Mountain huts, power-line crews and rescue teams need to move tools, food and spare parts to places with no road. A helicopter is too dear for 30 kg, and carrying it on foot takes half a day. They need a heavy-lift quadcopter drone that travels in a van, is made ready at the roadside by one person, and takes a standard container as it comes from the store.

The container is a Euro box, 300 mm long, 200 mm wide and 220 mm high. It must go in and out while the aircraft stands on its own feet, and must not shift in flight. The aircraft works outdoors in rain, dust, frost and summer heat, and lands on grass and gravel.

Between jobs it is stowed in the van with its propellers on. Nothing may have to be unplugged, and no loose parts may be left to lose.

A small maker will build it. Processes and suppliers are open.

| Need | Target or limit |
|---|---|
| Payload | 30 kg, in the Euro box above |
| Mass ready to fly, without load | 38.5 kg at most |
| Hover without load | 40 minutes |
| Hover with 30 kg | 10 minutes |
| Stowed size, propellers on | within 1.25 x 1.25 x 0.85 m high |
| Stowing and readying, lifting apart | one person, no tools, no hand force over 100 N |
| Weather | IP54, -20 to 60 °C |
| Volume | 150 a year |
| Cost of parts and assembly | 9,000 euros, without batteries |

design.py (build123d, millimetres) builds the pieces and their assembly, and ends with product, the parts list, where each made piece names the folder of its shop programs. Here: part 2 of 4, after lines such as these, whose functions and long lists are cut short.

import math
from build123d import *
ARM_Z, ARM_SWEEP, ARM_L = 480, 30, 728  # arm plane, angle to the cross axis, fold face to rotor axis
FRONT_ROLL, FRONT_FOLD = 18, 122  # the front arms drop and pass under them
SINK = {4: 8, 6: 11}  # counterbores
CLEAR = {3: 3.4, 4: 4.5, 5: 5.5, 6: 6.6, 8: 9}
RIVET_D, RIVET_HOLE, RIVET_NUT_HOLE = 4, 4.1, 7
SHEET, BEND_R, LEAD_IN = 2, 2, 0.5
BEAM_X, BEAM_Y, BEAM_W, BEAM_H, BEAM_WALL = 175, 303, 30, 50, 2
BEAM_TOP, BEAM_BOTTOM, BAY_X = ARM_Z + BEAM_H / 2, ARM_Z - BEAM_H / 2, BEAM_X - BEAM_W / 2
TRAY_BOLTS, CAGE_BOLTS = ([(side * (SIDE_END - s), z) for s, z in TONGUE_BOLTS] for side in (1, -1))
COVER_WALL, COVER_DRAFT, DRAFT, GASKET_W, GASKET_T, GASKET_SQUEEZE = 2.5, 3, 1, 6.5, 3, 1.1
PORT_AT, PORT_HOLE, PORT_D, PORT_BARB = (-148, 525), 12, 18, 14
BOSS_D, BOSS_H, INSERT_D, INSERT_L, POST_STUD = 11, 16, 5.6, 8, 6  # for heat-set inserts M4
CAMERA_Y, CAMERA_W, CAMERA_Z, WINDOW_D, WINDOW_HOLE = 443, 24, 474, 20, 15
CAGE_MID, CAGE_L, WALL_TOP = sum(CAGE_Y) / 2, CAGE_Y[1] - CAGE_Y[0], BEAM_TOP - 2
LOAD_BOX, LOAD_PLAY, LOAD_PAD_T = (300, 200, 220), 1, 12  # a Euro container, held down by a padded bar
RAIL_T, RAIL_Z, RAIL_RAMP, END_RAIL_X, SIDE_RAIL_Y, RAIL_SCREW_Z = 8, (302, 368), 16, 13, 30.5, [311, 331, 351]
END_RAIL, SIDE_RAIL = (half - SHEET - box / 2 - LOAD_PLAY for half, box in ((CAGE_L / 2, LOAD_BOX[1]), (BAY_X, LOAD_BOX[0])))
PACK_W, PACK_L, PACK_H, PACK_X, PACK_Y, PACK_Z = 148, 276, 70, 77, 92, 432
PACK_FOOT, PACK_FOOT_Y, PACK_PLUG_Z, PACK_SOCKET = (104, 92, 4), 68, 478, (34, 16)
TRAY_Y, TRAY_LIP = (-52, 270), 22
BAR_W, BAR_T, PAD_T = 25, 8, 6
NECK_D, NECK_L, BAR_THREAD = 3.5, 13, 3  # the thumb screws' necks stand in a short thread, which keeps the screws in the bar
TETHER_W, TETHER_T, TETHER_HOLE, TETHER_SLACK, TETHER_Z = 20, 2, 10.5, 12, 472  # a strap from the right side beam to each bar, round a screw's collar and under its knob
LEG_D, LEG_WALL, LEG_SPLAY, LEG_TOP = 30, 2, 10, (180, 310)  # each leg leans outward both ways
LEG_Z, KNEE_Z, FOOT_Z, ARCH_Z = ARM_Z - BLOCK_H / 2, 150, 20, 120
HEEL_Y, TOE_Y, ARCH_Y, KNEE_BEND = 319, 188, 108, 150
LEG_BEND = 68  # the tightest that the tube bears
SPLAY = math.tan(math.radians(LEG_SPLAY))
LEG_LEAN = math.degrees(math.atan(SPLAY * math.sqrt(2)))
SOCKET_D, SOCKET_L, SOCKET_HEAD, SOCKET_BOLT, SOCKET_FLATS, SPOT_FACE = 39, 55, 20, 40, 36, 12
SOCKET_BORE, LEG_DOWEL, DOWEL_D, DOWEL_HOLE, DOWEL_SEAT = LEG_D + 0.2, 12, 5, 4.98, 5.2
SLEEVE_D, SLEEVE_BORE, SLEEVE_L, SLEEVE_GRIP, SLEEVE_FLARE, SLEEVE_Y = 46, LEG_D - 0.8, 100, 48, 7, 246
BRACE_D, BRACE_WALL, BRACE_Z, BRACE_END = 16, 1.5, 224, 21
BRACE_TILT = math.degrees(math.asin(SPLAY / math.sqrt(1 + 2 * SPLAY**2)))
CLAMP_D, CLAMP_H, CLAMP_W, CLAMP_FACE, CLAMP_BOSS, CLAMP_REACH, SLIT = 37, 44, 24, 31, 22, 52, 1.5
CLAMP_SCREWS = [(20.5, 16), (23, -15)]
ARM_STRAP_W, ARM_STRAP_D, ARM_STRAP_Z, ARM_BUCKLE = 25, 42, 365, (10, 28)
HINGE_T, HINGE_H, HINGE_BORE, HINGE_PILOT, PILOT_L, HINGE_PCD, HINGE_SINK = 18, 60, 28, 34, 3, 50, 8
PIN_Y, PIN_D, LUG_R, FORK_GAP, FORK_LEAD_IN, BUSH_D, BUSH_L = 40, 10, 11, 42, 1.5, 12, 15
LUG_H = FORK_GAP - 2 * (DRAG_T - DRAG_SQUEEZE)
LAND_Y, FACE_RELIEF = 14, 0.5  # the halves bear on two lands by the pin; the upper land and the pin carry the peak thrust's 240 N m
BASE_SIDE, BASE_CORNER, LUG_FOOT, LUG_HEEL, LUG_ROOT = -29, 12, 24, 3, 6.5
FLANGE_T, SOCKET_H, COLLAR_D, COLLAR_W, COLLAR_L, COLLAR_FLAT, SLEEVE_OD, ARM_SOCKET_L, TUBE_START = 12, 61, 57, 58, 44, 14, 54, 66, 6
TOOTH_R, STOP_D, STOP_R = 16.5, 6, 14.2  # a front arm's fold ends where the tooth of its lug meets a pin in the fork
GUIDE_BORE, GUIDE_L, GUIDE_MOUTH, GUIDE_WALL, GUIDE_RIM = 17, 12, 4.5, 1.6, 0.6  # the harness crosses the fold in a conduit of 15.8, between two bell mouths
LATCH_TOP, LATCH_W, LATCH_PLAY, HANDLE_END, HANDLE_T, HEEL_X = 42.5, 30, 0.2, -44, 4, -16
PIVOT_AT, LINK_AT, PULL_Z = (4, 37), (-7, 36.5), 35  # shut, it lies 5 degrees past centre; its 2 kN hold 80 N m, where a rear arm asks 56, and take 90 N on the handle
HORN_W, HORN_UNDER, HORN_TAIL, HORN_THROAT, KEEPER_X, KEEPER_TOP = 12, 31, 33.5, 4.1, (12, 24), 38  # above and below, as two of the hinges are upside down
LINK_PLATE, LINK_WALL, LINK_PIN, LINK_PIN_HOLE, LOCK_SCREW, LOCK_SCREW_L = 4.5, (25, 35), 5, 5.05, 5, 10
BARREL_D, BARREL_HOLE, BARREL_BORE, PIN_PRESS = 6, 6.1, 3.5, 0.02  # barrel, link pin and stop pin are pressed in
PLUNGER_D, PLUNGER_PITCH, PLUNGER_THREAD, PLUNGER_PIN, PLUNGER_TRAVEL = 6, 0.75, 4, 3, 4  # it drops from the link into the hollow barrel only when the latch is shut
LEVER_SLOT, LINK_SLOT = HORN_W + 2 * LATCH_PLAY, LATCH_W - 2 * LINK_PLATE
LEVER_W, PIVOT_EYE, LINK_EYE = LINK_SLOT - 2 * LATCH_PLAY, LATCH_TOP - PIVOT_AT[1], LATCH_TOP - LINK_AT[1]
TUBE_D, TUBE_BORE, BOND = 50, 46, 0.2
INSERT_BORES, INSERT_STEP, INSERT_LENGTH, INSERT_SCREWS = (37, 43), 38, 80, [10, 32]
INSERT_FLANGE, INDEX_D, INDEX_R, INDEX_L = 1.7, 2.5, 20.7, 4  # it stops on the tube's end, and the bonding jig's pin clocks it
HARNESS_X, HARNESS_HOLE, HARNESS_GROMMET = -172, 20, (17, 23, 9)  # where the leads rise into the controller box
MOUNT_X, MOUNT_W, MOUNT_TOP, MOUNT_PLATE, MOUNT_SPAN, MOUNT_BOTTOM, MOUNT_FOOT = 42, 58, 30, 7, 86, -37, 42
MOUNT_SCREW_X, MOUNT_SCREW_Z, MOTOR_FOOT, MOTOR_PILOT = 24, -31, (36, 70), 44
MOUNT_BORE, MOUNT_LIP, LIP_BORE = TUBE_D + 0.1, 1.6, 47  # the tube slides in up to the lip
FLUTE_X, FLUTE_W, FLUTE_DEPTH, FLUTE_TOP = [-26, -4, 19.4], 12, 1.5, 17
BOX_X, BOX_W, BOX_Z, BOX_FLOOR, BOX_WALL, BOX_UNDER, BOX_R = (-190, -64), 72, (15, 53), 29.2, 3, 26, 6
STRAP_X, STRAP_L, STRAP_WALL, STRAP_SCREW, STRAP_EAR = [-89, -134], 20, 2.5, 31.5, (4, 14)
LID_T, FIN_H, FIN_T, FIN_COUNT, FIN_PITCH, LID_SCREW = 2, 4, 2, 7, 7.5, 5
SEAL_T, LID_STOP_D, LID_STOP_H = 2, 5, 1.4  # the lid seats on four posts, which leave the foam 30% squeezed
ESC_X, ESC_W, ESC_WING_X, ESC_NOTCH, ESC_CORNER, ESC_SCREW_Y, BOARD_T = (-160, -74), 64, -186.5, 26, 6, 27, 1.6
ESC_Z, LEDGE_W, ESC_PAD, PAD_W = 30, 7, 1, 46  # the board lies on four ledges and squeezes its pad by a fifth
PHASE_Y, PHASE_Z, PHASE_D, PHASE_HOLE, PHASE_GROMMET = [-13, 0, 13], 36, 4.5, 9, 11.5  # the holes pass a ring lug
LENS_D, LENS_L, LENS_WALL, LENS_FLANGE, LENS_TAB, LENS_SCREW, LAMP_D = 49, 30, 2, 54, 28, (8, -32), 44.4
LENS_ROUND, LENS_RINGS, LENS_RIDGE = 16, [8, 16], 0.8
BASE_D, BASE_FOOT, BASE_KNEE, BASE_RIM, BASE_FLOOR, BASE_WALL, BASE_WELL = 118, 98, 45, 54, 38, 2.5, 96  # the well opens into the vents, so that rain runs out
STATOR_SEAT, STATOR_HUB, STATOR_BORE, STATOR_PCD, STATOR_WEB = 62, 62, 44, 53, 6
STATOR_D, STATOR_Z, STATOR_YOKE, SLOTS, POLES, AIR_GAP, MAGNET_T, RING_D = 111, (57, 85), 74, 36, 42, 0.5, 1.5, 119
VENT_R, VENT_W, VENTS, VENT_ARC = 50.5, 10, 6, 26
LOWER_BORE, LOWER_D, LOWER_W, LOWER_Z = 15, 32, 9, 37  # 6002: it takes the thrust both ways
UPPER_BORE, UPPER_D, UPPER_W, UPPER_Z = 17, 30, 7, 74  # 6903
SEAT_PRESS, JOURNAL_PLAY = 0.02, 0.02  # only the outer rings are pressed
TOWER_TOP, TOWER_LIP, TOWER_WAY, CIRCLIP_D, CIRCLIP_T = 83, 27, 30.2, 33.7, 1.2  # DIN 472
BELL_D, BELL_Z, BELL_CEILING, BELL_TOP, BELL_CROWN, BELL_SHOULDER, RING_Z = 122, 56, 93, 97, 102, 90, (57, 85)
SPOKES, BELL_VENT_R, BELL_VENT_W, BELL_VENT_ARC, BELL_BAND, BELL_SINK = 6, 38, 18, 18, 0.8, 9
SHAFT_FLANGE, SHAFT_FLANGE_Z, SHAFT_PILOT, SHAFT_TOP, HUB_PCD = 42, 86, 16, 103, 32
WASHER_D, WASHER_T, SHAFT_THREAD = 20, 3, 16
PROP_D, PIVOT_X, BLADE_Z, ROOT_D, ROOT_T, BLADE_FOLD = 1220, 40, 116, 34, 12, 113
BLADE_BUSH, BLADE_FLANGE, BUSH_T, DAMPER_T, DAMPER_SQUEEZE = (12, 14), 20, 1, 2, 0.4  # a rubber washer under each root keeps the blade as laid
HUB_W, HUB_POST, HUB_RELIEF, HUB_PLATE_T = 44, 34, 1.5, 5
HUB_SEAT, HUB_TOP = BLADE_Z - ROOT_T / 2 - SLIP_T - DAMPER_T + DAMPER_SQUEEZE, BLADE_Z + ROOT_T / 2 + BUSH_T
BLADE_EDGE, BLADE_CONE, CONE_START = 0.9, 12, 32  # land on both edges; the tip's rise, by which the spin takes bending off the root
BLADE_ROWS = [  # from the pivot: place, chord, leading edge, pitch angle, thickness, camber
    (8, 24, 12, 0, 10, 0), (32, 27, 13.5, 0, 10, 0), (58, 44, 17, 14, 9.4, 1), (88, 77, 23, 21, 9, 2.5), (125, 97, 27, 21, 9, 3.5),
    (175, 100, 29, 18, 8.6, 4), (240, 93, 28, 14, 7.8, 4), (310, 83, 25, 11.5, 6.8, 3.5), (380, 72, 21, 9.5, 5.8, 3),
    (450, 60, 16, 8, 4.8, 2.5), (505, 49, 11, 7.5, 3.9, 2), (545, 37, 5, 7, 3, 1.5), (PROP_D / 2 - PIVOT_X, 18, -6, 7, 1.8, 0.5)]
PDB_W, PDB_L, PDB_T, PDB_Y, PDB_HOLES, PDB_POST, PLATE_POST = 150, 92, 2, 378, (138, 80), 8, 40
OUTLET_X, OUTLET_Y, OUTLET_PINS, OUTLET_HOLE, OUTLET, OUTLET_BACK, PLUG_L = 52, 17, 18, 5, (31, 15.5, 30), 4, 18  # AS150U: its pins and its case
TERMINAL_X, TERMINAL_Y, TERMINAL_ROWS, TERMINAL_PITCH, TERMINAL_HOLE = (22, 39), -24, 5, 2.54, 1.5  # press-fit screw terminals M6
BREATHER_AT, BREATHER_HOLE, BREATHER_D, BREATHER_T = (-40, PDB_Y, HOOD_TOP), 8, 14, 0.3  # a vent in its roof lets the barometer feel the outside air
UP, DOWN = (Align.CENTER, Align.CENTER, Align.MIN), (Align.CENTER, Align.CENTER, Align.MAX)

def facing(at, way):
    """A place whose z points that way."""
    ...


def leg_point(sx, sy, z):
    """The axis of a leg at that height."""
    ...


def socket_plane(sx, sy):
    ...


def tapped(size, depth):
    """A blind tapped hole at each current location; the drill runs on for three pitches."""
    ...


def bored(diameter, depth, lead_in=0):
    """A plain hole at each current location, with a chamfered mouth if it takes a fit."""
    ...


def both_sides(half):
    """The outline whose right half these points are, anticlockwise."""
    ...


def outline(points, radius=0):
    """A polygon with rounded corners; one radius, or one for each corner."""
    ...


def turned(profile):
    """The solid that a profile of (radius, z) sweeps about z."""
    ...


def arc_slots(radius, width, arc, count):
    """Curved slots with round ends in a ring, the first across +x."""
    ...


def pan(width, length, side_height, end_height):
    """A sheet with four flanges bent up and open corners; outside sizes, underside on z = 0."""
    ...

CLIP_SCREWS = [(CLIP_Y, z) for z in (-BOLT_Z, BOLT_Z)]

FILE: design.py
def rail(depth):
    """Leads the load box in by its ramp and keeps it from sliding. Drawn flat: x from the wall inward, y the height above the floor."""
    low, high = RAIL_Z
    with BuildPart() as rib:
        with BuildSketch():
            add(outline([(0, low), (depth, low), (depth, high - RAIL_RAMP), (1.5, high), (0, high)], [0, 2, 6, 0, 0]))
        extrude(amount=RAIL_T / 2, both=True)
        with Locations(*(facing((0, z, 0), (-1, 0, 0)) for z in RAIL_SCREW_Z)):
            bored(4, depth)  # M4
    return rib.part


def make_cage_rail():
    return rail(END_RAIL)


def make_side_rail():
    return rail(SIDE_RAIL)


TRAY_MID, TRAY_Z = sum(TRAY_Y) / 2, PACK_Z - SHEET
TRAY_SIZE = (2 * BAY_X, TRAY_Y[1] - TRAY_Y[0], WALL_TOP - TRAY_Z, TRAY_LIP)


def make_battery_tray():
    with BuildPart() as tray:
        add(pan(*TRAY_SIZE))
        with BuildSketch():  # the packs' feet drop into these
            with Locations((0, PACK_Y - TRAY_MID)), GridLocations(2 * PACK_X, 2 * PACK_FOOT_Y, 2, 2):
                RectangleRounded(PACK_FOOT[0] + 1, PACK_FOOT[1] + 1, 10.5)
        extrude(amount=SHEET, mode=Mode.SUBTRACT)
        with BuildSketch(Plane.YZ):
            with Locations((-TRAY_MID, ARM_Z - TRAY_Z)):
                with Locations(*TRAY_BOLTS):
                    Circle(CLEAR[6] / 2)
                with Locations(*CLIP_SCREWS):
                    Circle(CLEAR[5] / 2)
        extrude(amount=BAY_X, both=True, mode=Mode.SUBTRACT)
    return tray.part


def make_battery_bar():
    with BuildPart() as bar:
        with BuildSketch():
            SlotCenterToCenter(2 * BEAM_X, BAR_W)
            with GridLocations(2 * BEAM_X, 0, 2, 1):
                Circle(2.5, mode=Mode.SUBTRACT)  # M5
        extrude(amount=BAR_T)
        with Locations(*(facing((side * BEAM_X, 0, 0), (0, 0, -1)) for side in (1, -1))):
            bored(CLEAR[6], BAR_T - BAR_THREAD)
    return bar.part


def make_battery_pad():
    with BuildPart() as pad:
        with BuildSketch():
            RectangleRounded(2 * PACK_X + PACK_W - 20, BAR_W - 3, 4)
        extrude(amount=PAD_T)
    return pad.part


def make_load_pad():
    """The load box's rim or lid squeezes it by a quarter."""
    with BuildPart() as pad:
        with BuildSketch():
            RectangleRounded(LOAD_BOX[0], BAR_W - 3, 4)
        extrude(amount=LOAD_PAD_T)
    return pad.part


# ================================================================ Landing gear

SKID_PLANE = Plane((leg_point(1, 1, 0).X, 0, 0), x_dir=(0, 1, 0), z_dir=(1, 0, SPLAY))  # of the right hoop


def skid_corners():
    """The hoop's centre line in its plane, from the rear end to the front end, and the radius at each corner."""
    end = socket_plane(1, 1).from_local_coords((0, 0, -SOCKET_HEAD))
    half = [(ARCH_Y, ARCH_Z), (TOE_Y, FOOT_Z), (HEEL_Y, FOOT_Z), (leg_point(1, 1, KNEE_Z).Y, KNEE_Z), (end.Y, end.Z)]
    half = [(y, z / math.cos(math.radians(LEG_SPLAY))) for y, z in half]
    return [*((-y, s) for y, s in reversed(half)), *half], [KNEE_BEND, *[LEG_BEND] * 6, KNEE_BEND]


def skid_bolts():
    """Middle and direction of the two cross holes, in the hoop's own coordinates."""
    holes = []
    for sy in (-1, 1):
        socket = socket_plane(1, sy)
        middle = SKID_PLANE.to_local_coords(socket.from_local_coords((0, 0, -SOCKET_BOLT)))
        holes.append((middle, SKID_PLANE.to_local_coords(SKID_PLANE.origin + socket.y_dir)))
    return holes


def make_skid():
    corners, radii = skid_corners()
    with BuildPart() as skid:
        with BuildLine() as path:
            FilletPolyline(*corners, radius=radii)
        line = path.wires()[0]
        with BuildSketch(Plane(line @ 0, z_dir=line % 0)):
            Circle(LEG_D / 2)
            Circle(LEG_D / 2 - LEG_WALL, mode=Mode.SUBTRACT)
        sweep(path=line)
        with Locations(*(facing(at, way) for at, way in skid_bolts())):
            Cylinder(CLEAR[5] / 2, 2 * LEG_D, mode=Mode.SUBTRACT)
    return skid.part


SOCKET_SEAT = Plane.XY.rotated((0, LEG_LEAN, 0))  # level when the leg leans


def make_leg_socket():
    """z along the leg, origin in the middle of the slanted face that seats under the corner block."""
    with BuildPart() as socket:
        with Locations((0, 0, -SOCKET_L)):
            Cylinder(SOCKET_D / 2, SOCKET_L + 6, align=UP)
        chamfer(socket.edges().group_by(Axis.Z)[0], 2)
        split(bisect_by=SOCKET_SEAT, keep=Keep.BOTTOM)
        with Locations(facing((0, 0, -SOCKET_L), (0, 0, -1))):
            bored(SOCKET_BORE, SOCKET_L - SOCKET_HEAD, LEAD_IN)
        with Locations(SOCKET_SEAT):
            tapped(8, 14)
            with Locations((-LEG_DOWEL, 0)):
                bored(DOWEL_HOLE, 10)
        with Locations(*(facing((0, side * SOCKET_FLATS / 2, -SOCKET_BOLT), (0, side, 0)) for side in (1, -1))):
            bored(CLEAR[5], SOCKET_FLATS / 2)
            Cylinder(SPOT_FACE / 2, 3, align=UP, mode=Mode.SUBTRACT)
    return socket.part


def make_foot_sleeve():
    """z along the foot, x up: its bore flares at both ends, where the tube begins to rise."""
    with BuildPart() as sleeve:
        with Locations(((SLEEVE_D / 2 - FOOT_Z) * math.hypot(1, SPLAY), 0)):
            Cylinder(SLEEVE_D / 2, SLEEVE_L)
        chamfer(sleeve.edges().filter_by(GeomType.CIRCLE), 1.5)
        Hole(SLEEVE_BORE / 2)
        for end in (1, -1):
            for z, rise in ((SLEEVE_GRIP / 2, 0), (SLEEVE_L / 2, SLEEVE_FLARE)):
                with BuildSketch(Plane.XY.offset(end * z)):
                    with Locations((rise / 2, 0)):
                        Ellipse(SLEEVE_BORE / 2 + rise / 2 - 0.1, SLEEVE_BORE / 2 + rise / 5 - 0.2)
            loft(mode=Mode.SUBTRACT)
    return sleeve.part


BRACE_L = round(2 * (leg_point(1, 1, BRACE_Z).X - BRACE_END) - 1)


def make_brace():
    with BuildPart() as brace:
        Cylinder(BRACE_D / 2, BRACE_L)
        Hole(BRACE_D / 2 - BRACE_WALL)
    return brace.part


CLAMP_AXIS = Plane.YZ.rotated((0, -BRACE_TILT, 0))  # z along the brace


def make_brace_clamp():
    """A slit tee, z along the leg: two screws pinch leg and brace at once."""
    with BuildPart() as clamp:
        with BuildSketch() as plan:
            Circle(CLAMP_D / 2)
            Rectangle(CLAMP_FACE + 10, CLAMP_W, align=(Align.MIN, Align.CENTER))
            fillet(plan.vertices().filter_by_position(Axis.X, 1, CLAMP_FACE), 6.5)
        extrude(amount=CLAMP_H / 2, both=True)
        split(bisect_by=CLAMP_AXIS.offset(CLAMP_FACE), keep=Keep.BOTTOM)
        with Locations(CLAMP_AXIS.offset(CLAMP_FACE)):
            Cylinder(CLAMP_BOSS / 2, CLAMP_REACH - CLAMP_FACE, align=UP)
        with Locations((0, 0, CLAMP_H / 2)):
            bored(LEG_D, CLAMP_H, LEAD_IN)
        with Locations(CLAMP_AXIS.offset(CLAMP_REACH)):
            bored(BRACE_D, CLAMP_REACH - BRACE_END, LEAD_IN)
        Box(2 * CLAMP_REACH, SLIT, 2 * CLAMP_H, align=(Align.MIN, Align.CENTER, Align.CENTER), mode=Mode.SUBTRACT)
        with Locations(*(facing((x, CLAMP_W / 2, z), (0, 1, 0)) for x, z in CLAMP_SCREWS)):
            Cylinder(SINK[4] / 2, 6, align=UP, mode=Mode.SUBTRACT)
            bored(SINK[4], 2)
            bored(CLEAR[4], CLAMP_W / 2)
            bored(4, CLAMP_W + 4)  # M4
    return clamp.part


# ================================================================ Folding joint

HINGE_SCREWS = [(HINGE_PCD / 2 * math.cos(a), HINGE_PCD / 2 * math.sin(a)) for a in (math.radians(45 + 90 * n) for n in range(4))]
STOP_AT = Vector(0, PIN_Y) + Vector(0, STOP_R).rotate(Axis.Z, FRONT_FOLD + math.degrees(math.asin(STOP_D / 2 / STOP_R)))
SOCKET_SCREWS = [(INSERT_SCREWS[0], -1), (INSERT_SCREWS[1], -1), (INSERT_SCREWS[1], 1)]  # from the tube's seat, and the side


def from_both_sides(x, z, width):
    """The two mouths of a hole that runs along y."""
    return [facing((x, side * width / 2, z), (0, side, 0)) for side in (1, -1)]


def make_hinge_base():
    """The fixed half: a fork for the pin with a land before each cheek, a horn for the latch, and a pilot in the corner block."""
    (x, z), top = PIVOT_AT, HINGE_H / 2
    back, front = x - PIVOT_EYE - 2.5, x + PIVOT_EYE
    with BuildPart() as base:
        with BuildSketch():
            add(outline([(-HINGE_T, BASE_SIDE), (-FACE_RELIEF, BASE_SIDE), (-FACE_RELIEF, LAND_Y), (0, LAND_Y), (0, PIN_Y + LUG_R), (-HINGE_T, PIN_Y + LUG_R)], [0, 0, 0, 0, 0, 10]))
            with Locations((0, PIN_Y)):
                Circle(LUG_R)
        extrude(amount=top, both=True)
        fillet(base.edges().filter_by(Axis.X).group_by(Axis.Y)[0], BASE_CORNER)
        with BuildSketch(Plane.XZ):  # the link's pin lies in the horn's throat
            add(outline([(-HINGE_T, top), (-FACE_RELIEF, top), (-FACE_RELIEF, HORN_UNDER), (front, HORN_UNDER), (front, LATCH_TOP), (back + 1, LATCH_TOP), (back, HORN_TAIL), (-HINGE_T, HORN_TAIL)],
                        [0, 0, 0, 0, PIVOT_EYE, PIVOT_EYE, HORN_THROAT, 0]))
            mirror(about=Plane.XZ)
        extrude(amount=HORN_W / 2, both=True)
        with Locations(facing((-HINGE_T, 0, 0), (-1, 0, 0))):
            Cylinder(HINGE_PILOT / 2 - 0.03, PILOT_L, align=UP)
        chamfer(base.edges().group_by(Axis.X)[0], LEAD_IN)
        with BuildSketch(Plane.YZ):
            with Locations((PIN_Y - LUG_R - 2.5, 0)):
                RectangleRounded(4 * LUG_R, FORK_GAP, 4.2, align=(Align.MIN, Align.CENTER))
        extrude(amount=HINGE_T + 1, both=True, mode=Mode.SUBTRACT)
        with BuildSketch(Plane.XZ):  # the relief between the lands, and the fork's mouth
            gap = FORK_GAP / 2
            half = [(-FACE_RELIEF, gap), (LUG_R - FORK_LEAD_IN, gap), (LUG_R + 1, gap + FORK_LEAD_IN + 1)]
            add(outline([*half, *((x, -z) for x, z in reversed(half))]))
        extrude(amount=PIN_Y + LUG_R, dir=(0, 1, 0), mode=Mode.SUBTRACT)
        with Locations(Plane.YZ.offset(-FACE_RELIEF)):
            bored(HINGE_BORE, HINGE_T + PILOT_L, 2 * LEAD_IN)
        with Locations(Plane.YZ), Locations(*HINGE_SCREWS):
            bored(SINK[6], HINGE_SINK)
            bored(CLEAR[6], HINGE_T)
        for at, diameter in ((Vector(0, PIN_Y), PIN_D), (STOP_AT, STOP_D - PIN_PRESS)):
            with Locations(*(facing(at + Vector(0, 0, side * top), (0, 0, side)) for side in (1, -1))):
                bored(diameter, top, LEAD_IN)
        with Locations(*(facing((x, -HORN_W / 2, side * z), (0, -1, 0)) for side in (1, -1))):
            bored(BARREL_D, HORN_W)
    return base.part


def flat_on(radius, distance, width, angle):
    """What a circle gains when a flat of that width stands at that distance, with flanks tangent to the circle."""
    reach, corner = math.hypot(distance, width / 2), math.atan2(width / 2, distance)
    touch = corner + math.acos(radius / reach)
    half = [(radius * math.cos(touch), radius * math.sin(touch)), (distance, width / 2)]
    return outline([(0, 0), *half, *((x, -y) for x, y in reversed(half))]).rotate(Axis.Z, angle)


def make_arm_socket():
    """The moving half: a toothed lug in the fork, a keeper for the latch, and the socket that the tube is bonded into."""
    r, top, side, root = COLLAR_D / 2, SOCKET_H / 2, COLLAR_W / 2, PIN_Y - LUG_R - FACE_RELIEF
    with BuildPart() as socket:
        with Locations(Plane.YZ):
            Cylinder(SLEEVE_OD / 2, ARM_SOCKET_L, align=UP)
        chamfer(socket.edges().group_by(Axis.X)[-1], LEAD_IN)
        with BuildSketch(Plane.YZ):  # the collar has flats for the screws and for the link
            Circle(r)
            for turn, distance in ((0, side), (90, top), (180, side), (270, top)):
                add(flat_on(r, distance, COLLAR_FLAT, turn))
        extrude(amount=COLLAR_L)
        with BuildSketch(Plane.YZ):
            add(outline([(0, -top), (root, -top), (root, top), (0, top)], [0, 2, 2, 0]))
        extrude(amount=FLANGE_T)
        with BuildSketch() as lug:
            add(outline([(0, 0), (LUG_FOOT, 0), (LUG_FOOT, side + LUG_HEEL), (TOOTH_R / 3, PIN_Y + TOOTH_R), (0, PIN_Y + TOOTH_R)], [0, 0, 0, 6, 0]))
            with Locations((0, PIN_Y)):
                Circle(LUG_R)
                add(flat_on(LUG_R, LUG_R, 10, -90))
            fillet(lug.vertices().sort_by_distance((0, PIN_Y + LUG_R, 0))[0], STOP_D / 2 - 0.4)
        extrude(amount=LUG_H / 2, both=True)
        fillet(socket.edges(Select.NEW).filter_by(Axis.X).filter_by_position(Axis.X, FLANGE_T, LUG_FOOT), LUG_ROOT)
        with BuildSketch(Plane.YZ.offset(KEEPER_X[0])):
            RectangleRounded(HORN_W, 2 * KEEPER_TOP, 1)
        extrude(amount=KEEPER_X[1] - KEEPER_X[0])
        with Locations(Plane.YZ.offset(ARM_SOCKET_L)):
            bored(TUBE_D + BOND, ARM_SOCKET_L - TUBE_START, LEAD_IN)
        with Locations(facing((0, 0, 0), (-1, 0, 0))):
            bored(HINGE_BORE, TUBE_START, 2 * LEAD_IN)
        with Locations((0, PIN_Y, LUG_H / 2), facing((0, PIN_Y, -LUG_H / 2), (0, 0, -1))):
            bored(BUSH_D, LUG_H / 2, LEAD_IN)
        with Locations(*(facing((TUBE_START + x, way * side, 0), (0, way, 0)) for x, way in SOCKET_SCREWS)):
            bored(CLEAR[4], side)
    return socket.part


def make_lock_lever():
    """A fork astride the horn, with a flat handle. Shut, its heel lies on the base; open, its toe meets the socket, and the link its shoulders."""
    (x, z), under, shoulder = PIVOT_AT, LATCH_TOP - HANDLE_T, LINK_AT[0] - LINK_EYE - LATCH_PLAY
    with BuildPart() as lever:
        with BuildSketch(Plane.XZ):
            add(outline([(HANDLE_END, under), (HEEL_X, under), (HEEL_X, HINGE_H / 2), (LINK_AT[0], HINGE_H / 2), (x + PIVOT_EYE, z - PIVOT_EYE + 0.5), (x + PIVOT_EYE, LATCH_TOP), (HANDLE_END, LATCH_TOP)],
                        [0, 2.6, 0, 0, PIVOT_EYE, 1, 0]))
        extrude(amount=LATCH_W / 2, both=True)
        with BuildSketch():
            half = [(HANDLE_END, LATCH_W / 2), (shoulder, LATCH_W / 2), (shoulder, LEVER_W / 2), (LINK_WALL[0], LEVER_W / 2), (LINK_WALL[0], LEVER_SLOT / 2), (HEEL_X - 5, LEVER_SLOT / 2)]
            add(outline([*half, *((x, -y) for x, y in reversed(half))], [LATCH_W / 2 - 1, 0, 0, 0, 0, 4.1, 4.1, 0, 0, 0, 0, LATCH_W / 2 - 1]))
        extrude(amount=LATCH_TOP, mode=Mode.INTERSECT)
        with Locations(*from_both_sides(x, z, LEVER_W)):
            bored(BARREL_HOLE, LEVER_W / 2)
        with Locations(*from_both_sides(*LINK_AT, LEVER_W)):
            bored(LINK_PIN_HOLE, LEVER_W / 2)
    return lever.part


def make_lock_link():
    """A U round lever and keeper; the screw in its end bears on the keeper and sets the pull."""
    start, (wall, end), low = LINK_AT[0] - LINK_EYE, LINK_WALL, LINK_AT[1] - LINK_EYE
    with BuildPart() as link:
        with BuildSketch(Plane.XZ):
            add(outline([(LINK_AT[0], low), (end, low), (end, LATCH_TOP), (LINK_AT[0], LATCH_TOP)], [0, 1, 3, 0]))
            with Locations(LINK_AT):
                Circle(LINK_EYE)
        extrude(amount=LATCH_W / 2, both=True)
        with BuildSketch():
            with Locations((wall, 0)):
                RectangleRounded(2 * (wall - start), LINK_SLOT, 4.1, align=(Align.MAX, Align.CENTER))
        extrude(amount=LATCH_TOP, mode=Mode.SUBTRACT)
        with Locations(*from_both_sides(*LINK_AT, LATCH_W)):
            bored(LINK_PIN - PIN_PRESS, LINK_PLATE, LEAD_IN)
        with Locations(*from_both_sides(*PIVOT_AT, LATCH_W)):
            bored(PLUNGER_D, LINK_PLATE)  # M6 x 0.75 in both plates: the plunger stands on the side away from the hinge's pin
        with Locations(facing((end, 0, PULL_Z), (1, 0, 0))):
            bored(LOCK_SCREW, end - wall)  # M5
    return link.part


LEVER_BARREL = (BARREL_BORE, BARREL_D + PIN_PRESS, LEVER_W)


def make_lever_barrel():
    """Pressed into the horn; the lever turns on its ends, and the plunger drops into its bore."""
    return turned(ring_profile(*LEVER_BARREL))


def make_cable_guide():
    """A bell mouth for the conduit, cored from behind; its rim seats in the chamfer of the cable way."""
    bore, r, lean = GUIDE_BORE / 2, (HINGE_BORE - BOND) / 2, (GUIDE_L - GUIDE_MOUTH) * math.tan(math.radians(DRAFT))
    inner, outer, floor = bore + GUIDE_WALL, r - GUIDE_WALL, -GUIDE_WALL - 0.4
    with BuildPart() as guide:
        with BuildSketch(Plane.XZ):
            with BuildLine():
                RadiusArc((bore, -GUIDE_MOUTH), (bore + GUIDE_MOUTH, 0), GUIDE_MOUTH)
                Polyline((bore + GUIDE_MOUTH, 0), (r + GUIDE_RIM, 0), (r + GUIDE_RIM, GUIDE_RIM - 2 * LEAD_IN), (r, -2 * LEAD_IN), (r - lean, LEAD_IN - GUIDE_L), (r - lean - LEAD_IN, -GUIDE_L),
                         (bore + lean + LEAD_IN, -GUIDE_L), (bore + lean, LEAD_IN - GUIDE_L), (bore, -GUIDE_MOUTH))
            make_face()
            add(outline([(inner, -GUIDE_L), (inner + lean, floor - 1), (outer - lean, floor), (outer, -GUIDE_L)], [0, 0.8, 0.6, 0]), mode=Mode.SUBTRACT)
        revolve(axis=Axis.Z)
    return guide.part


# ================================================================ Arm

TUBE_END = ARM_L + MOUNT_X - MOUNT_LIP


def make_arm_tube(roll):
    """Carbon tube, bought cut and drilled; the holes at its root follow the hinge's roll."""
    with BuildPart() as tube:
        with BuildSketch(Plane.YZ.offset(TUBE_START + INSERT_FLANGE)):
            Circle(TUBE_D / 2)
            Circle(TUBE_BORE / 2, mode=Mode.SUBTRACT)
        extrude(amount=TUBE_END - TUBE_START - 2 * INSERT_FLANGE)
        with Locations(*(Rot(roll, 0, 0) * facing((TUBE_START + x, side * TUBE_D / 2, 0), (0, side, 0)) for x, side in SOCKET_SCREWS)):
            bored(CLEAR[4], TUBE_D / 2)
        with Locations(*(Location((TUBE_END - x, 0, 0), (90, 0, 0)) for x in INSERT_SCREWS)):
            Cylinder(CLEAR[4] / 2, 2 * TUBE_D, mode=Mode.SUBTRACT)
        with Locations((ARM_L + HARNESS_X, 0, TUBE_D / 2)):
            bored(HARNESS_HOLE, TUBE_D / 2)
    return tube.part


def insert_profile():
    """Thick where the screws go in, thin beyond."""
    r, (near, far) = (TUBE_BORE - BOND) / 2, (bore / 2 for bore in INSERT_BORES)
    flange = (TUBE_D - BOND) / 2
    return [(near, 0), (flange, 0), (flange, INSERT_FLANGE), (r, INSERT_FLANGE), (r, INSERT_LENGTH - 0.6), (r - 0.6, INSERT_LENGTH), (far, INSERT_LENGTH), (far, INSERT_STEP + far - near), (near, INSERT_STEP)]


def make_tube_insert():
    with BuildPart() as insert:
        add(turned(insert_profile()))
        with Locations(*((0, 0, z) for z in INSERT_SCREWS)):
            Cylinder(2, 2 * TUBE_D, rotation=(90, 0, 0), mode=Mode.SUBTRACT)  # M4
        with Locations(facing((0, INDEX_R, 0), (0, 0, -1))):
            bored(INDEX_D, INDEX_L)
    return insert.part


# ================================================================ Pod

MOTOR_SCREWS = [(a * MOTOR_FOOT[0] / 2, b * MOTOR_FOOT[1] / 2) for a in (1, -1) for b in (1, -1)]
LENS_SCREWS = both_sides([LENS_SCREW])


def make_motor_mount():
    """A slit clamp round the tube's end with a plate for the motor."""
    under = MOUNT_TOP - MOUNT_PLATE
    with BuildPart() as mount:
        with BuildSketch(Plane.YZ):
            add(outline(both_sides([(MOUNT_FOOT / 2, MOUNT_BOTTOM), (MOUNT_FOOT / 2, -21), (MOUNT_W / 2, -12), (MOUNT_W / 2, under)]), [2, 6.5, 8, 0, 0, 8, 6.5, 2]))
        extrude(amount=MOUNT_X, both=True)
        with BuildSketch(Plane.XY.offset(under)):
            RectangleRounded(2 * MOUNT_X, MOUNT_SPAN, 12)
        extrude(amount=MOUNT_PLATE)
        with Locations(Plane.YZ.offset(MOUNT_X)):
            bored(LIP_BORE, MOUNT_LIP)
            with Locations(*LENS_SCREWS):
                tapped(3, 8)
        with Locations(facing((-MOUNT_X, 0, 0), (-1, 0, 0))):
            bored(MOUNT_BORE, 2 * MOUNT_X - MOUNT_LIP, 2 * LEAD_IN)
        for side in (1, -1):
            with BuildSketch(Plane.XZ.offset(side * MOUNT_W / 2)):
                with Locations(*((x, (FLUTE_TOP + MOUNT_BOTTOM) / 2) for x in FLUTE_X)):
                    SlotOverall(FLUTE_TOP - MOUNT_BOTTOM, FLUTE_W, rotation=90)
            extrude(amount=FLUTE_DEPTH, both=True, mode=Mode.SUBTRACT)
        Box(2 * MOUNT_X, SLIT, -MOUNT_BOTTOM, align=DOWN, mode=Mode.SUBTRACT)
        with Locations((0, 0, MOUNT_TOP)):
            bored(MOTOR_PILOT, 2.5, LEAD_IN)
            with Locations(*MOTOR_SCREWS):
                bored(CLEAR[5], MOUNT_PLATE)
        with Locations(*(facing((x, MOUNT_FOOT / 2, MOUNT_SCREW_Z), (0, 1, 0)) for x in (-MOUNT_SCREW_X, MOUNT_SCREW_X))):
            bored(SINK[4], 8)
            bored(CLEAR[4], MOUNT_FOOT / 2)
        with Locations(*(facing((x, 0, MOUNT_SCREW_Z), (0, 1, 0)) for x in (-MOUNT_SCREW_X, MOUNT_SCREW_X))):
            tapped(4, 14)
        with Locations(*(facing((MOUNT_X - MOUNT_LIP - x, side * MOUNT_W / 2, 0), (0, side, 0)) for x in INSERT_SCREWS for side in (1, -1))):
            bored(CLEAR[4], MOUNT_W / 2)
    return mount.part


BOX_L, BOX_MID = BOX_X[1] - BOX_X[0], sum(BOX_X) / 2
LID_SCREWS = [(BOX_MID + a * (BOX_L / 2 - LID_SCREW), b * (BOX_W / 2 - LID_SCREW)) for a in (1, -1) for b in (1, -1)]
STRAP_SCREWS = [(x, side * STRAP_SCREW) for x in STRAP_X for side in (1, -1)]
ESC_SCREWS = [(x, side * ESC_SCREW_Y) for x in STRAP_X for side in (1, -1)]
LID_Z = BOX_Z[1] + LID_STOP_H


def box_room():
    """Inside of the controller box, round the four screw corners."""
    x, y, corner = BOX_L / 2 - BOX_WALL, BOX_W / 2 - BOX_WALL, 2 * LID_SCREW - BOX_WALL - 1
    half = [(x - corner, -y), (x - corner, corner - y), (x, corner - y), (x, y - corner), (x - corner, y - corner), (x - corner, y)]
    return outline(both_sides(half), [3.2, 2.5, 3.2, 3.2, 2.5, 3.2] * 2).moved(Pos(BOX_MID, 0))


def box_plan():
    with BuildSketch() as plan:
        with Locations((BOX_MID, 0)):
            RectangleRounded(BOX_L, BOX_W, BOX_R)
    return plan.sketch


def ledge():
    """Reaches in from the wall at +y to a screw of the board."""
    half, wall = LEDGE_W / 2, BOX_W / 2 - BOX_WALL
    return outline(both_sides([(half, ESC_SCREW_Y - half), (half, wall), (LEDGE_W, wall), (LEDGE_W, wall + 1)]), [3.2, 3.2, 0, 0, 0, 0, 3.2, 3.2])

def make_controller_box():
    """Sits on the tube with two saddles; its floor cools the board."""
    bottom, top = BOX_Z
    edges = [BOX_X[0] - 10, *(x + side * STRAP_L / 2 for x in sorted(STRAP_X) for side in (-1, 1)), BOX_X[1] + 10]
    with BuildPart() as box:
        with BuildSketch(Plane.XY.offset(bottom)):
            add(box_plan())
        extrude(amount=top - bottom)
        with BuildSketch(Plane.XY.offset(bottom)):  # relieved between the saddles and the skirts
            for start, end in zip(edges[::2], edges[1::2]):
                with Locations(((start + end) / 2, 0)):
                    RectangleRounded(end - start, BOX_W - 2 * BOX_WALL - 2, 5.5)
        extrude(amount=BOX_UNDER - bottom, mode=Mode.SUBTRACT)
        with Locations((BOX_MID, 0, 0)):
            Cylinder(TUBE_D / 2, BOX_L, rotation=(0, 90, 0), mode=Mode.SUBTRACT)
        with BuildSketch(Plane.XY.offset(top)):
            add(box_room())
        extrude(amount=BOX_FLOOR - top, mode=Mode.SUBTRACT)
        with BuildSketch(Plane.XY.offset(BOX_FLOOR)):
            with Locations(*(Location((x, 0), turn) for x in STRAP_X for turn in (0, 180))):
                add(ledge())
        extrude(amount=ESC_Z - BOX_FLOOR)
        with Locations(*((x, y, ESC_Z) for x, y in ESC_SCREWS)):
            tapped(3, 6)
        with Locations(*((x, y, LID_Z) for x, y in LID_SCREWS)):
            Cylinder(LID_STOP_D / 2, LID_STOP_H, align=DOWN)
            tapped(3, 7)
        with Locations(*(facing((x, y, bottom), (0, 0, -1)) for x, y in STRAP_SCREWS)):
            tapped(4, 8)
        with Locations((HARNESS_X, 0, BOX_FLOOR)):
            bored(HARNESS_HOLE, BOX_FLOOR - BOX_UNDER)
        with Locations(*(facing((BOX_X[1], y, PHASE_Z), (1, 0, 0)) for y in PHASE_Y)):
            bored(PHASE_HOLE, BOX_WALL)
    return box.part


def make_controller_lid():
    with BuildPart() as lid:
        with BuildSketch():
            add(box_plan())
            with Locations(*LID_SCREWS):
                Circle(CLEAR[3] / 2, mode=Mode.SUBTRACT)
        extrude(amount=LID_T)
        with Locations((BOX_MID, 0, LID_T)), GridLocations(0, FIN_PITCH, 1, FIN_COUNT):
            Box(BOX_L, FIN_T, FIN_H, align=UP)
    return lid.part


def make_lid_seal():
    with BuildPart() as seal:
        with BuildSketch():
            add(box_plan())
            add(box_room(), mode=Mode.SUBTRACT)
            with Locations(*LID_SCREWS):
                Circle(LID_STOP_D / 2 + 0.1, mode=Mode.SUBTRACT)
        extrude(amount=SEAL_T)
    return seal.part


def make_thermal_pad():
    with BuildPart() as pad:
        with BuildSketch():
            with Locations((sum(ESC_X) / 2, 0)):
                RectangleRounded(ESC_X[1] - ESC_X[0] - 2, PAD_W, 3)
        extrude(amount=ESC_PAD)
    return pad.part


def make_box_strap():
    """Goes round the tube from below and ends short of the box, so that its screws draw it tight. Drawn flat."""
    low, high = STRAP_EAR
    r = TUBE_D / 2
    with BuildPart() as strap:
        with BuildSketch() as plan:
            Circle(r + STRAP_WALL)
            Rectangle(2 * (r + STRAP_WALL), high, align=(Align.CENTER, Align.MIN))
            add(outline(both_sides([(BOX_W / 2 + 1, low), (BOX_W / 2 + 1, high)]), 1))
            with Locations((0, high)):
                Rectangle(2 * BOX_W, BOX_W, align=(Align.CENTER, Align.MIN), mode=Mode.SUBTRACT)
            Circle(r, mode=Mode.SUBTRACT)
            Rectangle(TUBE_D, TUBE_D, align=(Align.CENTER, Align.MIN), mode=Mode.SUBTRACT)
        extrude(amount=STRAP_L / 2, both=True)
        with Locations(*(facing((side * STRAP_SCREW, low, 0), (0, -1, 0)) for side in (1, -1))):
            bored(CLEAR[4], high - low)
    return strap.part


def lens_dome(inset):
    """Outside of the lamp's dome, or with inset its inside."""
    r, high = LENS_D / 2 - inset, LENS_L - inset
    with BuildPart() as dome:
        with BuildSketch(Plane.XZ):
            add(outline([(0, 0), (r, 0), (r - high * math.tan(math.radians(4)), high), (0, high)], [0, 0, LENS_ROUND - inset, 0]))
        revolve(axis=Axis.Z)
    return dome.part


def lens_room():
    return lens_dome(LENS_WALL)


def lens_ring(r):
    """A ridge round the dome, which spreads the light."""
    def height(at):
        return LENS_L - LENS_ROUND + math.sqrt(LENS_ROUND**2 - max(0, at - LENS_D / 2 + LENS_ROUND + 1) ** 2)
    return turned([(r - 1, height(r - 1) - LENS_RIDGE), (r + 1, height(r + 1) - LENS_RIDGE), (r, height(r) + LENS_RIDGE)])


def make_lamp_lens():
    """z out of the tube's end; three ribs hold the lamp board against the tube's insert."""
    with BuildPart() as lens:
        with BuildSketch() as flange:
            Circle(LENS_FLANGE / 2)
            add(outline(both_sides([(LENS_TAB / 2, MOUNT_BOTTOM), (LENS_TAB / 2, 0)]), [3, 0, 0, 3]))
        extrude(amount=LENS_WALL + 1, taper=1)
        add(lens_dome(0))
        for r in LENS_RINGS:
            add(lens_ring(r))
        add(lens_room(), mode=Mode.SUBTRACT)
        with BuildPart():
            with BuildSketch():
                with PolarLocations(LENS_D / 2 - 2.2, 3, 90):
                    Rectangle(4, 1)
            extrude(amount=LENS_L, taper=-DRAFT)
            add(lens_dome(1), mode=Mode.INTERSECT)
        with Locations(*((x, y, LENS_WALL + 1) for x, y in LENS_SCREWS)):
            bored(CLEAR[3], LENS_WALL + 1)
    return lens.part


# ================================================================ Motor


def tower_bore():
    """From below: the seat of the lower bearing up to its shoulder, a wider way, and the seat of the upper one up to its lip."""
    lower, upper, mouth = (LOWER_D - SEAT_PRESS) / 2, (UPPER_D - SEAT_PRESS) / 2, MOUNT_TOP - 2
    return [(lower + LEAD_IN, mouth), (lower, mouth + LEAD_IN), (lower, LOWER_Z + LOWER_W), (TOWER_WAY / 2, LOWER_Z + LOWER_W), (TOWER_WAY / 2, UPPER_Z - 1),
            (upper, UPPER_Z), (upper, UPPER_Z + UPPER_W), (TOWER_LIP / 2, UPPER_Z + UPPER_W), (TOWER_LIP / 2, TOWER_TOP)]


CIRCLIP_GROOVE = (LOWER_Z - CIRCLIP_T - 0.1, LOWER_Z)


def base_profile():
    (mouth, seat, *above), (low, high) = tower_bore(), CIRCLIP_GROOVE
    pilot, tower = MOTOR_PILOT / 2 - 0.03, STATOR_BORE / 2 - 0.02
    return [mouth, (pilot - LEAD_IN, MOUNT_TOP - 2), (pilot, MOUNT_TOP - 2 + LEAD_IN), (pilot, MOUNT_TOP), (BASE_FOOT / 2, MOUNT_TOP),
            (BASE_D / 2, BASE_KNEE), (BASE_D / 2, BASE_RIM), (STATOR_HUB / 2, BASE_RIM), (STATOR_HUB / 2, STATOR_SEAT), (tower, STATOR_SEAT),
            (tower, TOWER_TOP - 1), (tower - 1, TOWER_TOP), *above[::-1], (seat[0], high), (CIRCLIP_D / 2, high), (CIRCLIP_D / 2, low), (seat[0], low), seat]


def make_motor_base():
    """Bearing tower, stator seat and a vented skirt; the phase leads come in through the vent toward the body."""
    with BuildPart() as base:
        add(turned(base_profile()))
        for diameter, floor in ((BASE_D - 2 * BASE_WALL, BASE_KNEE + 1), (BASE_WELL, BASE_FLOOR)):
            with BuildSketch(Plane.XY.offset(floor)):
                Circle(diameter / 2)
                Circle(STATOR_HUB / 2, mode=Mode.SUBTRACT)
            extrude(amount=BASE_RIM - floor, mode=Mode.SUBTRACT)
        extrude(arc_slots(VENT_R, VENT_W, VENT_ARC, VENTS), amount=BASE_RIM, dir=(0, 0, 1), mode=Mode.SUBTRACT)
        with Locations(*((x, y, BASE_FLOOR) for x, y in MOTOR_SCREWS)):
            bored(5, BASE_FLOOR - MOUNT_TOP)  # M5
        with Locations((0, 0, STATOR_SEAT)), PolarLocations(STATOR_PCD / 2, 4):
            tapped(4, 8)
    return base.part


def bell_profile():
    r, seat = BELL_D / 2, (RING_D + 0.1) / 2
    return [(r - 0.3, BELL_Z), (r, BELL_Z + 0.3), (r, RING_Z[1] - 2 * BELL_BAND), (r + BELL_BAND, RING_Z[1]), (r + BELL_BAND, BELL_SHOULDER),
            (BELL_CROWN / 2, BELL_TOP), (SHAFT_PILOT / 2, BELL_TOP), (SHAFT_PILOT / 2, BELL_CEILING), (BELL_CROWN / 2, BELL_CEILING), (seat - 1.5, BELL_SHOULDER - 2), (seat - 1.5, RING_Z[1]), (seat, RING_Z[1]), (seat, BELL_Z + LEAD_IN), (seat + LEAD_IN, BELL_Z)]


def make_motor_bell():
    with BuildPart() as bell:
        add(turned(bell_profile()))
        extrude(arc_slots(BELL_VENT_R, BELL_VENT_W, BELL_VENT_ARC, SPOKES), amount=BELL_TOP, dir=(0, 0, 1), mode=Mode.SUBTRACT)
        with Locations((0, 0, BELL_TOP)), PolarLocations(HUB_PCD / 2, 4, 45):
            bored(CLEAR[5], BELL_TOP - BELL_CEILING)
        with Locations((0, 0, BELL_TOP)), PolarLocations(HUB_PCD / 2, 2):
            bored(CLEAR[4], BELL_TOP - BELL_CEILING, (BELL_SINK - CLEAR[4]) / 2)
    return bell.part


SHAFT_END = LOWER_Z + 0.4  # short of the lower ring's face, so that the washer clamps the ring


def shaft_profile():
    """The upper bearing guides it for 35 of its way in, the magnets pull for the last 28."""
    lower, upper, pilot, shoulder = (LOWER_BORE - JOURNAL_PLAY) / 2, (UPPER_BORE - JOURNAL_PLAY) / 2, SHAFT_PILOT / 2 - 0.02, LOWER_Z + LOWER_W
    return [(0, SHAFT_END), (lower - LEAD_IN, SHAFT_END), (lower, SHAFT_END + LEAD_IN), (lower, shoulder), (upper - 0.3, shoulder), (upper, shoulder + 0.3), (upper, SHAFT_FLANGE_Z),
            (SHAFT_FLANGE / 2, SHAFT_FLANGE_Z), (SHAFT_FLANGE / 2, BELL_CEILING), (pilot, BELL_CEILING), (pilot, SHAFT_TOP - LEAD_IN), (pilot - LEAD_IN, SHAFT_TOP), (0, SHAFT_TOP)]


def make_motor_shaft():
    with BuildPart() as shaft:
        add(turned(shaft_profile()))
        with Locations(facing((0, 0, SHAFT_END), (0, 0, -1))):
            tapped(8, SHAFT_THREAD)
        with Locations((0, 0, BELL_CEILING)), PolarLocations(HUB_PCD / 2, 4, 45):
            bored(5, BELL_CEILING - SHAFT_FLANGE_Z)  # M5
        with Locations((0, 0, BELL_CEILING)), PolarLocations(HUB_PCD / 2, 2):
            bored(4, BELL_CEILING - SHAFT_FLANGE_Z)  # M4
    return shaft.part


def ring_profile(bore, outside, length, edge=0.3):
    a, b = bore / 2, outside / 2
    return [(a, 0), (b - edge, 0), (b, edge), (b, length - edge), (b - edge, length), (a, length)]


SHAFT_WASHER, PIVOT_SLEEVE = (8.4, WASHER_D, WASHER_T), (8.2, BLADE_BUSH[0] - 0.05, HUB_TOP - HUB_SEAT)


def make_shaft_washer():
    return turned(ring_profile(*SHAFT_WASHER))


# ================================================================ Propeller


def hub_plan():
    with BuildSketch() as plan:
        half = [(HUB_POST / 2, HUB_W / 2), (PIVOT_X + ROOT_D / 2, ROOT_D / 2 - 4), (PIVOT_X + ROOT_D / 2, 4 - ROOT_D / 2), (HUB_POST / 2, -HUB_W / 2)]
        add(outline(both_sides(half), [0, 12, 12, 0] * 2))
    return plan.sketch


def make_propeller_hub():
    """Carries a blade on each arm; the post between them takes the top plate and stops the blades."""
    with BuildPart() as hub:
        with BuildSketch(Plane.XY.offset(BELL_TOP + HUB_RELIEF)):
            add(hub_plan())
        extrude(amount=HUB_SEAT - BELL_TOP - HUB_RELIEF)
        with BuildSketch(Plane.XY.offset(BELL_TOP)):
            RectangleRounded(HUB_POST, HUB_W, 3)
        extrude(amount=HUB_TOP - BELL_TOP)
        with Locations(facing((0, 0, BELL_TOP), (0, 0, -1))):
            bored(SHAFT_PILOT, HUB_TOP - BELL_TOP, LEAD_IN)
            with PolarLocations(HUB_PCD / 2, 4, 45):
                bored(CLEAR[5], HUB_TOP - BELL_TOP)
        with Locations((0, 0, HUB_SEAT)), GridLocations(2 * PIVOT_X, 0, 2, 1):
            bored(8, HUB_SEAT - BELL_TOP)  # M8
    return hub.part


def make_hub_plate():
    with BuildPart() as plate:
        with BuildSketch():
            add(hub_plan())
            Circle(SHAFT_PILOT / 2 - 1, mode=Mode.SUBTRACT)
            with PolarLocations(HUB_PCD / 2, 4, 45):
                Circle(CLEAR[5] / 2, mode=Mode.SUBTRACT)
            with GridLocations(2 * PIVOT_X, 0, 2, 1):
                Circle(4.25, mode=Mode.SUBTRACT)
        extrude(amount=HUB_PLATE_T)
    return plate.part


def make_pivot_sleeve():
    return turned(ring_profile(*PIVOT_SLEEVE))


def blade_line(row, share, hand=1):
    """A point of a section's camber line, from 0 at the leading edge to 1 at the trailing edge: y, z."""
    x, chord, lead, pitch, _, camber = row
    y = lead - share * chord * math.cos(math.radians(pitch))
    rise = BLADE_CONE * max(0, x - CONE_START) / (BLADE_ROWS[-1][0] - CONE_START)
    return hand * y, rise + y * math.tan(math.radians(pitch)) + 4 * camber * share * (1 - share)


def blade_section(row, hand):
    """An aerofoil that becomes an oval toward the root."""
    oval, steps = min(1, max(0, (90 - row[0]) / 60)), list(range(11))
    rounds = [(1 - math.cos(math.pi * n / 10)) / 2 for n in steps]
    forms = [oval * 2 * math.sqrt(s * (1 - s)) + (1 - oval) * 2.6 * math.sqrt(s) * (1 - s) for s in rounds]
    middle = [blade_line(row, 0.85 * s + 0.015 * n, hand) for n, s in zip(steps, rounds)]
    upper, lower = ([Vector(y, z + side * (BLADE_EDGE + (row[4] - BLADE_EDGE) * form) / 2) for (y, z), form in zip(middle, forms)] for side in (hand, -hand))
    with BuildSketch() as section:
        with BuildLine():
            add(Edge.make_spline(upper, parameters=steps))
            Line(upper[-1], lower[-1])
            add(Edge.make_spline(lower[::-1], parameters=steps))
            Line(lower[0], upper[0])
        make_face()
    return section.sketch


def blade(hand):
    """Bought: carbon laminate on a foam core, with a solid root. x from the pivot to the tip; hand 1 lifts when it turns anticlockwise from above."""
    with BuildPart() as part:
        for row in BLADE_ROWS:
            with BuildSketch(Plane.YZ.offset(row[0])):
                add(blade_section(row, hand))
        loft()
        add(turned([(0, -ROOT_T / 2), (ROOT_D / 2 - 0.2, -ROOT_T / 2), (ROOT_D / 2, -1.2), (ROOT_D / 2, 1.2), (ROOT_D / 2 - 0.2, ROOT_T / 2), (0, ROOT_T / 2)]))
        Hole(BLADE_BUSH[1] / 2)
    return part.part


def make_blade_ccw():
    return blade(1)


def make_blade_cw():
    return blade(-1)


# ================================================================ Boards, bare


def make_distribution_board():
    with BuildPart() as board:
        with BuildSketch():
            RectangleRounded(PDB_W, PDB_L, 4)
            with GridLocations(*PDB_HOLES, 2, 2):
                Circle(1.6, mode=Mode.SUBTRACT)
            with GridLocations(2 * OUTLET_X, 2 * OUTLET_Y, 2, 2), GridLocations(0, OUTLET_PINS, 1, 2):
                Circle(OUTLET_HOLE / 2, mode=Mode.SUBTRACT)
            with Locations(*both_sides([(x, TERMINAL_Y) for x in TERMINAL_X])), GridLocations(TERMINAL_PITCH, TERMINAL_PITCH, TERMINAL_ROWS, TERMINAL_ROWS):
                Circle(TERMINAL_HOLE / 2, mode=Mode.SUBTRACT)
        extrude(amount=PDB_T)
    return board.part


def make_speed_controller_board():
    with BuildPart() as board:
        with BuildSketch():
            x, y = ESC_WING_X + ESC_CORNER, ESC_W / 2 - ESC_CORNER + 0.6
            half = [(ESC_X[1], ESC_W / 2), (x, ESC_W / 2), (x, y), (ESC_WING_X, y), (ESC_WING_X, ESC_NOTCH / 2), (ESC_X[0], ESC_NOTCH / 2)]  # two wings for link capacitors
            add(outline([*half, *((x, -y) for x, y in reversed(half))], [3, 3, 2, 3, 1, 3, 3, 1, 3, 2, 3, 3]))
            with Locations(*ESC_SCREWS):
                Circle(1.6, mode=Mode.SUBTRACT)
        extrude(amount=BOARD_T)
    return board.part


def make_lamp_board():
    with BuildPart() as board:
        Cylinder(LAMP_D / 2, BOARD_T, align=UP)
    return board.part


# ================================================================ Bought parts

CAP_HEAD = {3: (5.5, 3, 2.5), 4: (7, 4, 3), 5: (8.5, 5, 4), 6: (10, 6, 5), 8: (13, 8, 6)}  # ISO 4762: across, high, key
BUTTON_HEAD = {3: (5.7, 1.65, 2), 4: (7.6, 2.2, 2.5), 5: (9.5, 2.75, 3), 6: (10.5, 3.3, 4), 8: (14, 4.4, 5)}  # ISO 7380
LOCK_NUT = {5: (8, 4.7, 6.2), 6: (10, 5.2, 7), 8: (13, 6.8, 9.2)}  # ISO 7040: flats, hexagon, height


def screw(head, size, length, key, high):
    with BuildPart() as part:
        add(turned([(0, -length), (size / 2, -length), *head]))
        with BuildSketch(Plane.XY.offset(high)):
            RegularPolygon(key / 2, 6, major_radius=False)
        extrude(amount=-0.55 * max(high, size / 2), mode=Mode.SUBTRACT)
    return part.part


def make_cap_screw(size, length):
    across, high, key = CAP_HEAD[size]
    return screw([(size / 2, 0), (across / 2, 0), (across / 2, 0.9 * high), (0.45 * across, high), (0, high)], size, length, key, high)


def make_button_screw(size, length):
    across, high, key = BUTTON_HEAD[size]
    return screw([(size / 2, 0), (across / 2, 0), (0.44 * across, 0.55 * high), (0.25 * across, high), (0, high)], size, length, key, high)


def make_countersunk_screw(size, length):
    """ISO 10642; origin on top of its head."""
    return screw([(size / 2, -0.62 * size), (1.12 * size, 0), (0, 0)], size, length, BUTTON_HEAD[size][2], 0)


def make_set_screw(size, length):
    """ISO 4026, flat point; origin on its top face."""
    with BuildPart() as part:
        add(turned([(0, -length), (0.35 * size, -length), (size / 2, 0.15 * size - length), (size / 2, 0), (0, 0)]))
        with BuildSketch():
            RegularPolygon(size / 4, 6, major_radius=False)
        extrude(amount=-0.6 * size, mode=Mode.SUBTRACT)
    return part.part


def make_nut(size, flats, hexagon, high):
    with BuildPart() as nut:
        with BuildSketch():
            RegularPolygon(flats / 2, 6, major_radius=False)
        extrude(amount=hexagon)
        Cylinder(0.45 * flats, high, align=UP)
        Cylinder(size / 2, high, align=UP, mode=Mode.SUBTRACT)
    return nut.part


def make_ring(bore, outside, length):
    return turned([(bore / 2, 0), (outside / 2, 0), (outside / 2, length), (bore / 2, length)])


def make_cover_insert():
    return turned([(2, -INSERT_L), (INSERT_D / 2, -INSERT_L), (INSERT_D / 2, 0), (2, 0)])


def make_hood_vent():
    return turned([(0, 0), (BREATHER_D / 2, 0), (BREATHER_D / 2, BREATHER_T), (0, BREATHER_T)])


def make_camera_window():
    return turned([(0, 0), (WINDOW_D / 2, 0), (WINDOW_D / 2, 1.1), (0, 1.1)])


def make_dowel(size, length):
    r, end = size / 2, size / 10
    return turned([(0, 0), (r - end, 0), (r, end), (r, length - end), (r - end, length), (0, length)])


def make_blind_rivet():
    """4 x 8, set in two sheets."""
    r, grip = RIVET_D / 2, 2 * SHEET
    return turned([(0, 1.7), (2.4, 1.7), (4.2, 0), (r, 0), (r, -grip), (2.9, -grip), (2.1, -grip - 4), (0, -grip - 4)])


def make_rivet_nut():
    """M5, as set in the beam's wall."""
    return turned([(2.8, 1), (5, 1), (5, 0), (3.45, 0), (3.45, -BEAM_WALL), (4.6, -BEAM_WALL), (4.6, -3.2), (3.45, -3.2), (3.45, -9.5), (2.5, -9.5), (2.5, -4), (2.8, -4)])


def make_thumb_screw():
    with BuildPart() as part:
        add(turned([(0, -20), (2, -20), (2.5, -19.5), (2.5, -NECK_L), (NECK_D / 2, -NECK_L), (NECK_D / 2, 0), (5, 0), (5, 7.5), (10, 7.5), (10, 11.5), (0, 11.5)]))
        with Locations((0, 0, 7.5)), PolarLocations(10, 24):
            Box(0.9, 0.9, 4, rotation=(0, 0, 45), align=UP, mode=Mode.SUBTRACT)
    return part.part


def make_bar_tether():
    """Webbing, drawn as it lies: x outward from the side beam, z up from the bar's top. Its loop is the slack by which the bar lifts off."""
    t, out, back, collar, rivet = TETHER_T, TETHER_SLACK, -18, -BEAM_W / 2, TETHER_Z - BAR_Z - BAR_T
    outer = [(collar - 10, t), (out + t, t), (out + t, back - t), (t, back - t), (t, rivet - 10)]
    inner = [(0, rivet - 10), (0, back), (out, back), (out, 0), (collar - 10, 0)]
    with BuildPart() as tether:
        with BuildSketch(Plane.XZ):
            add(outline([*outer, *inner], [0, 6, 6, 4, 0, 0, 6, 4, 4, 0]))
        extrude(amount=TETHER_W / 2, both=True)
        with Locations((collar, 0, t)):
            bored(TETHER_HOLE, t)
        with Locations(facing((t, 0, rivet), (1, 0, 0))):
            bored(RIVET_HOLE, t)
    return tether.part


def make_arm_strap():
    """Wound on its leg, z along the leg, with the buckle toward the body."""
    high, wide = ARM_BUCKLE
    with BuildPart() as strap:
        Cylinder(ARM_STRAP_D / 2, ARM_STRAP_W)
        with Locations((ARM_STRAP_D / 2 - 3, 0)):
            Box(high + 3, wide, ARM_STRAP_W, align=(Align.MIN, Align.CENTER, Align.CENTER))
        Hole(LEG_D / 2)
    return strap.part


def make_grommet(diameters, wall, lip):
    bore, hole, flange = (diameter / 2 for diameter in diameters)
    return turned([(bore, lip), (flange, lip), (flange, 0), (hole, 0), (hole, -wall), (flange, -wall), (flange, -wall - lip), (bore, -wall - lip)])


def make_phase_grommet():
    """A thin membrane closes it round the wire."""
    with BuildPart() as grommet:
        add(make_grommet((PHASE_HOLE - 1.5, PHASE_HOLE, PHASE_GROMMET), BOX_WALL, 1.5))
        with Locations((0, 0, 0.8)):
            add(make_ring(PHASE_D, PHASE_HOLE, 0.7))
    return grommet.part


def make_port_cap():
    r, barb = PORT_HOLE / 2, PORT_BARB / 2
    return turned([(0, 1.5), (PORT_D / 2 - 1, 1.5), (PORT_D / 2, 0.5), (PORT_D / 2, 0), (r, 0), (r, -COVER_WALL), (barb, -COVER_WALL), (r - 1, -COVER_WALL - 3), (r - 2, -COVER_WALL - 3), (r - 2, 0), (0, 0)])


def make_harness_grommet():
    bore, flange, length = HARNESS_GROMMET
    return turned([(bore / 2, 1.5), (flange / 2, 1.5), (flange / 2, 0), (HARNESS_HOLE / 2, 0), (HARNESS_HOLE / 2, -length), (bore / 2, -length)])


def make_standoff(size, length, stud=0):
    with BuildPart() as part:
        with BuildSketch():
            RegularPolygon({3: 5.5, 4: 7}[size] / 2, 6, major_radius=False)
        extrude(amount=length)
        if stud:
            Cylinder(size / 2, stud, align=DOWN)
        with Locations((0, 0, length)):
            bored(size, 2 * size + 1 if stud else length)
    return part.part


def make_hinge_pin():
    """Shoulder screw 10 x 60, M8, ISO 7379; origin at the shoulder's end."""
    top = HINGE_H + 7
    with BuildPart() as pin:
        add(turned([(0, -13), (3.3, -13), (4, -12.3), (4, 0), (4.7, 0), (4.99, 0.3), (4.99, HINGE_H), (8, HINGE_H), (8, top - 0.6), (7.4, top), (0, top)]))
        with BuildSketch(Plane.XY.offset(top)):
            RegularPolygon(2.5, 6, major_radius=False)
        extrude(amount=-4.2, mode=Mode.SUBTRACT)
    return pin.part


def make_bush(pin, outside, length, flange):
    bore, r = pin / 2 + 0.02, outside / 2
    return turned([(bore, BUSH_T - length), (r - 0.4, BUSH_T - length), (r, BUSH_T - length + 0.8), (r, 0), (flange / 2, 0), (flange / 2, BUSH_T), (bore, BUSH_T)])


def make_plain_bush(pin, outside, length):
    bore, r = pin / 2 + 0.02, outside / 2
    return turned([(bore, -length), (r - 0.2, -length), (r, 0.6 - length), (r, -0.6), (r - 0.2, 0), (bore, 0)])


def make_plunger_body():
    """Origin under its hexagon."""
    with BuildPart() as body:
        Cylinder(PLUNGER_D / 2, PLUNGER_THREAD, align=DOWN)
        with BuildSketch():
            RegularPolygon(4, 6, major_radius=False)
        extrude(amount=6)
        Hole(PLUNGER_PIN / 2 + 0.03)
    return body.part


def make_plunger_pin():
    r, tip = PLUNGER_PIN / 2, -PLUNGER_THREAD - PLUNGER_TRAVEL
    return turned([(0, tip), (r - 0.4, tip), (r, tip + 0.4), (r, 6.1), (3.5, 6.1), (3.5, 9), (5.5, 11), (5.5, 13), (4, 14), (0, 14)])
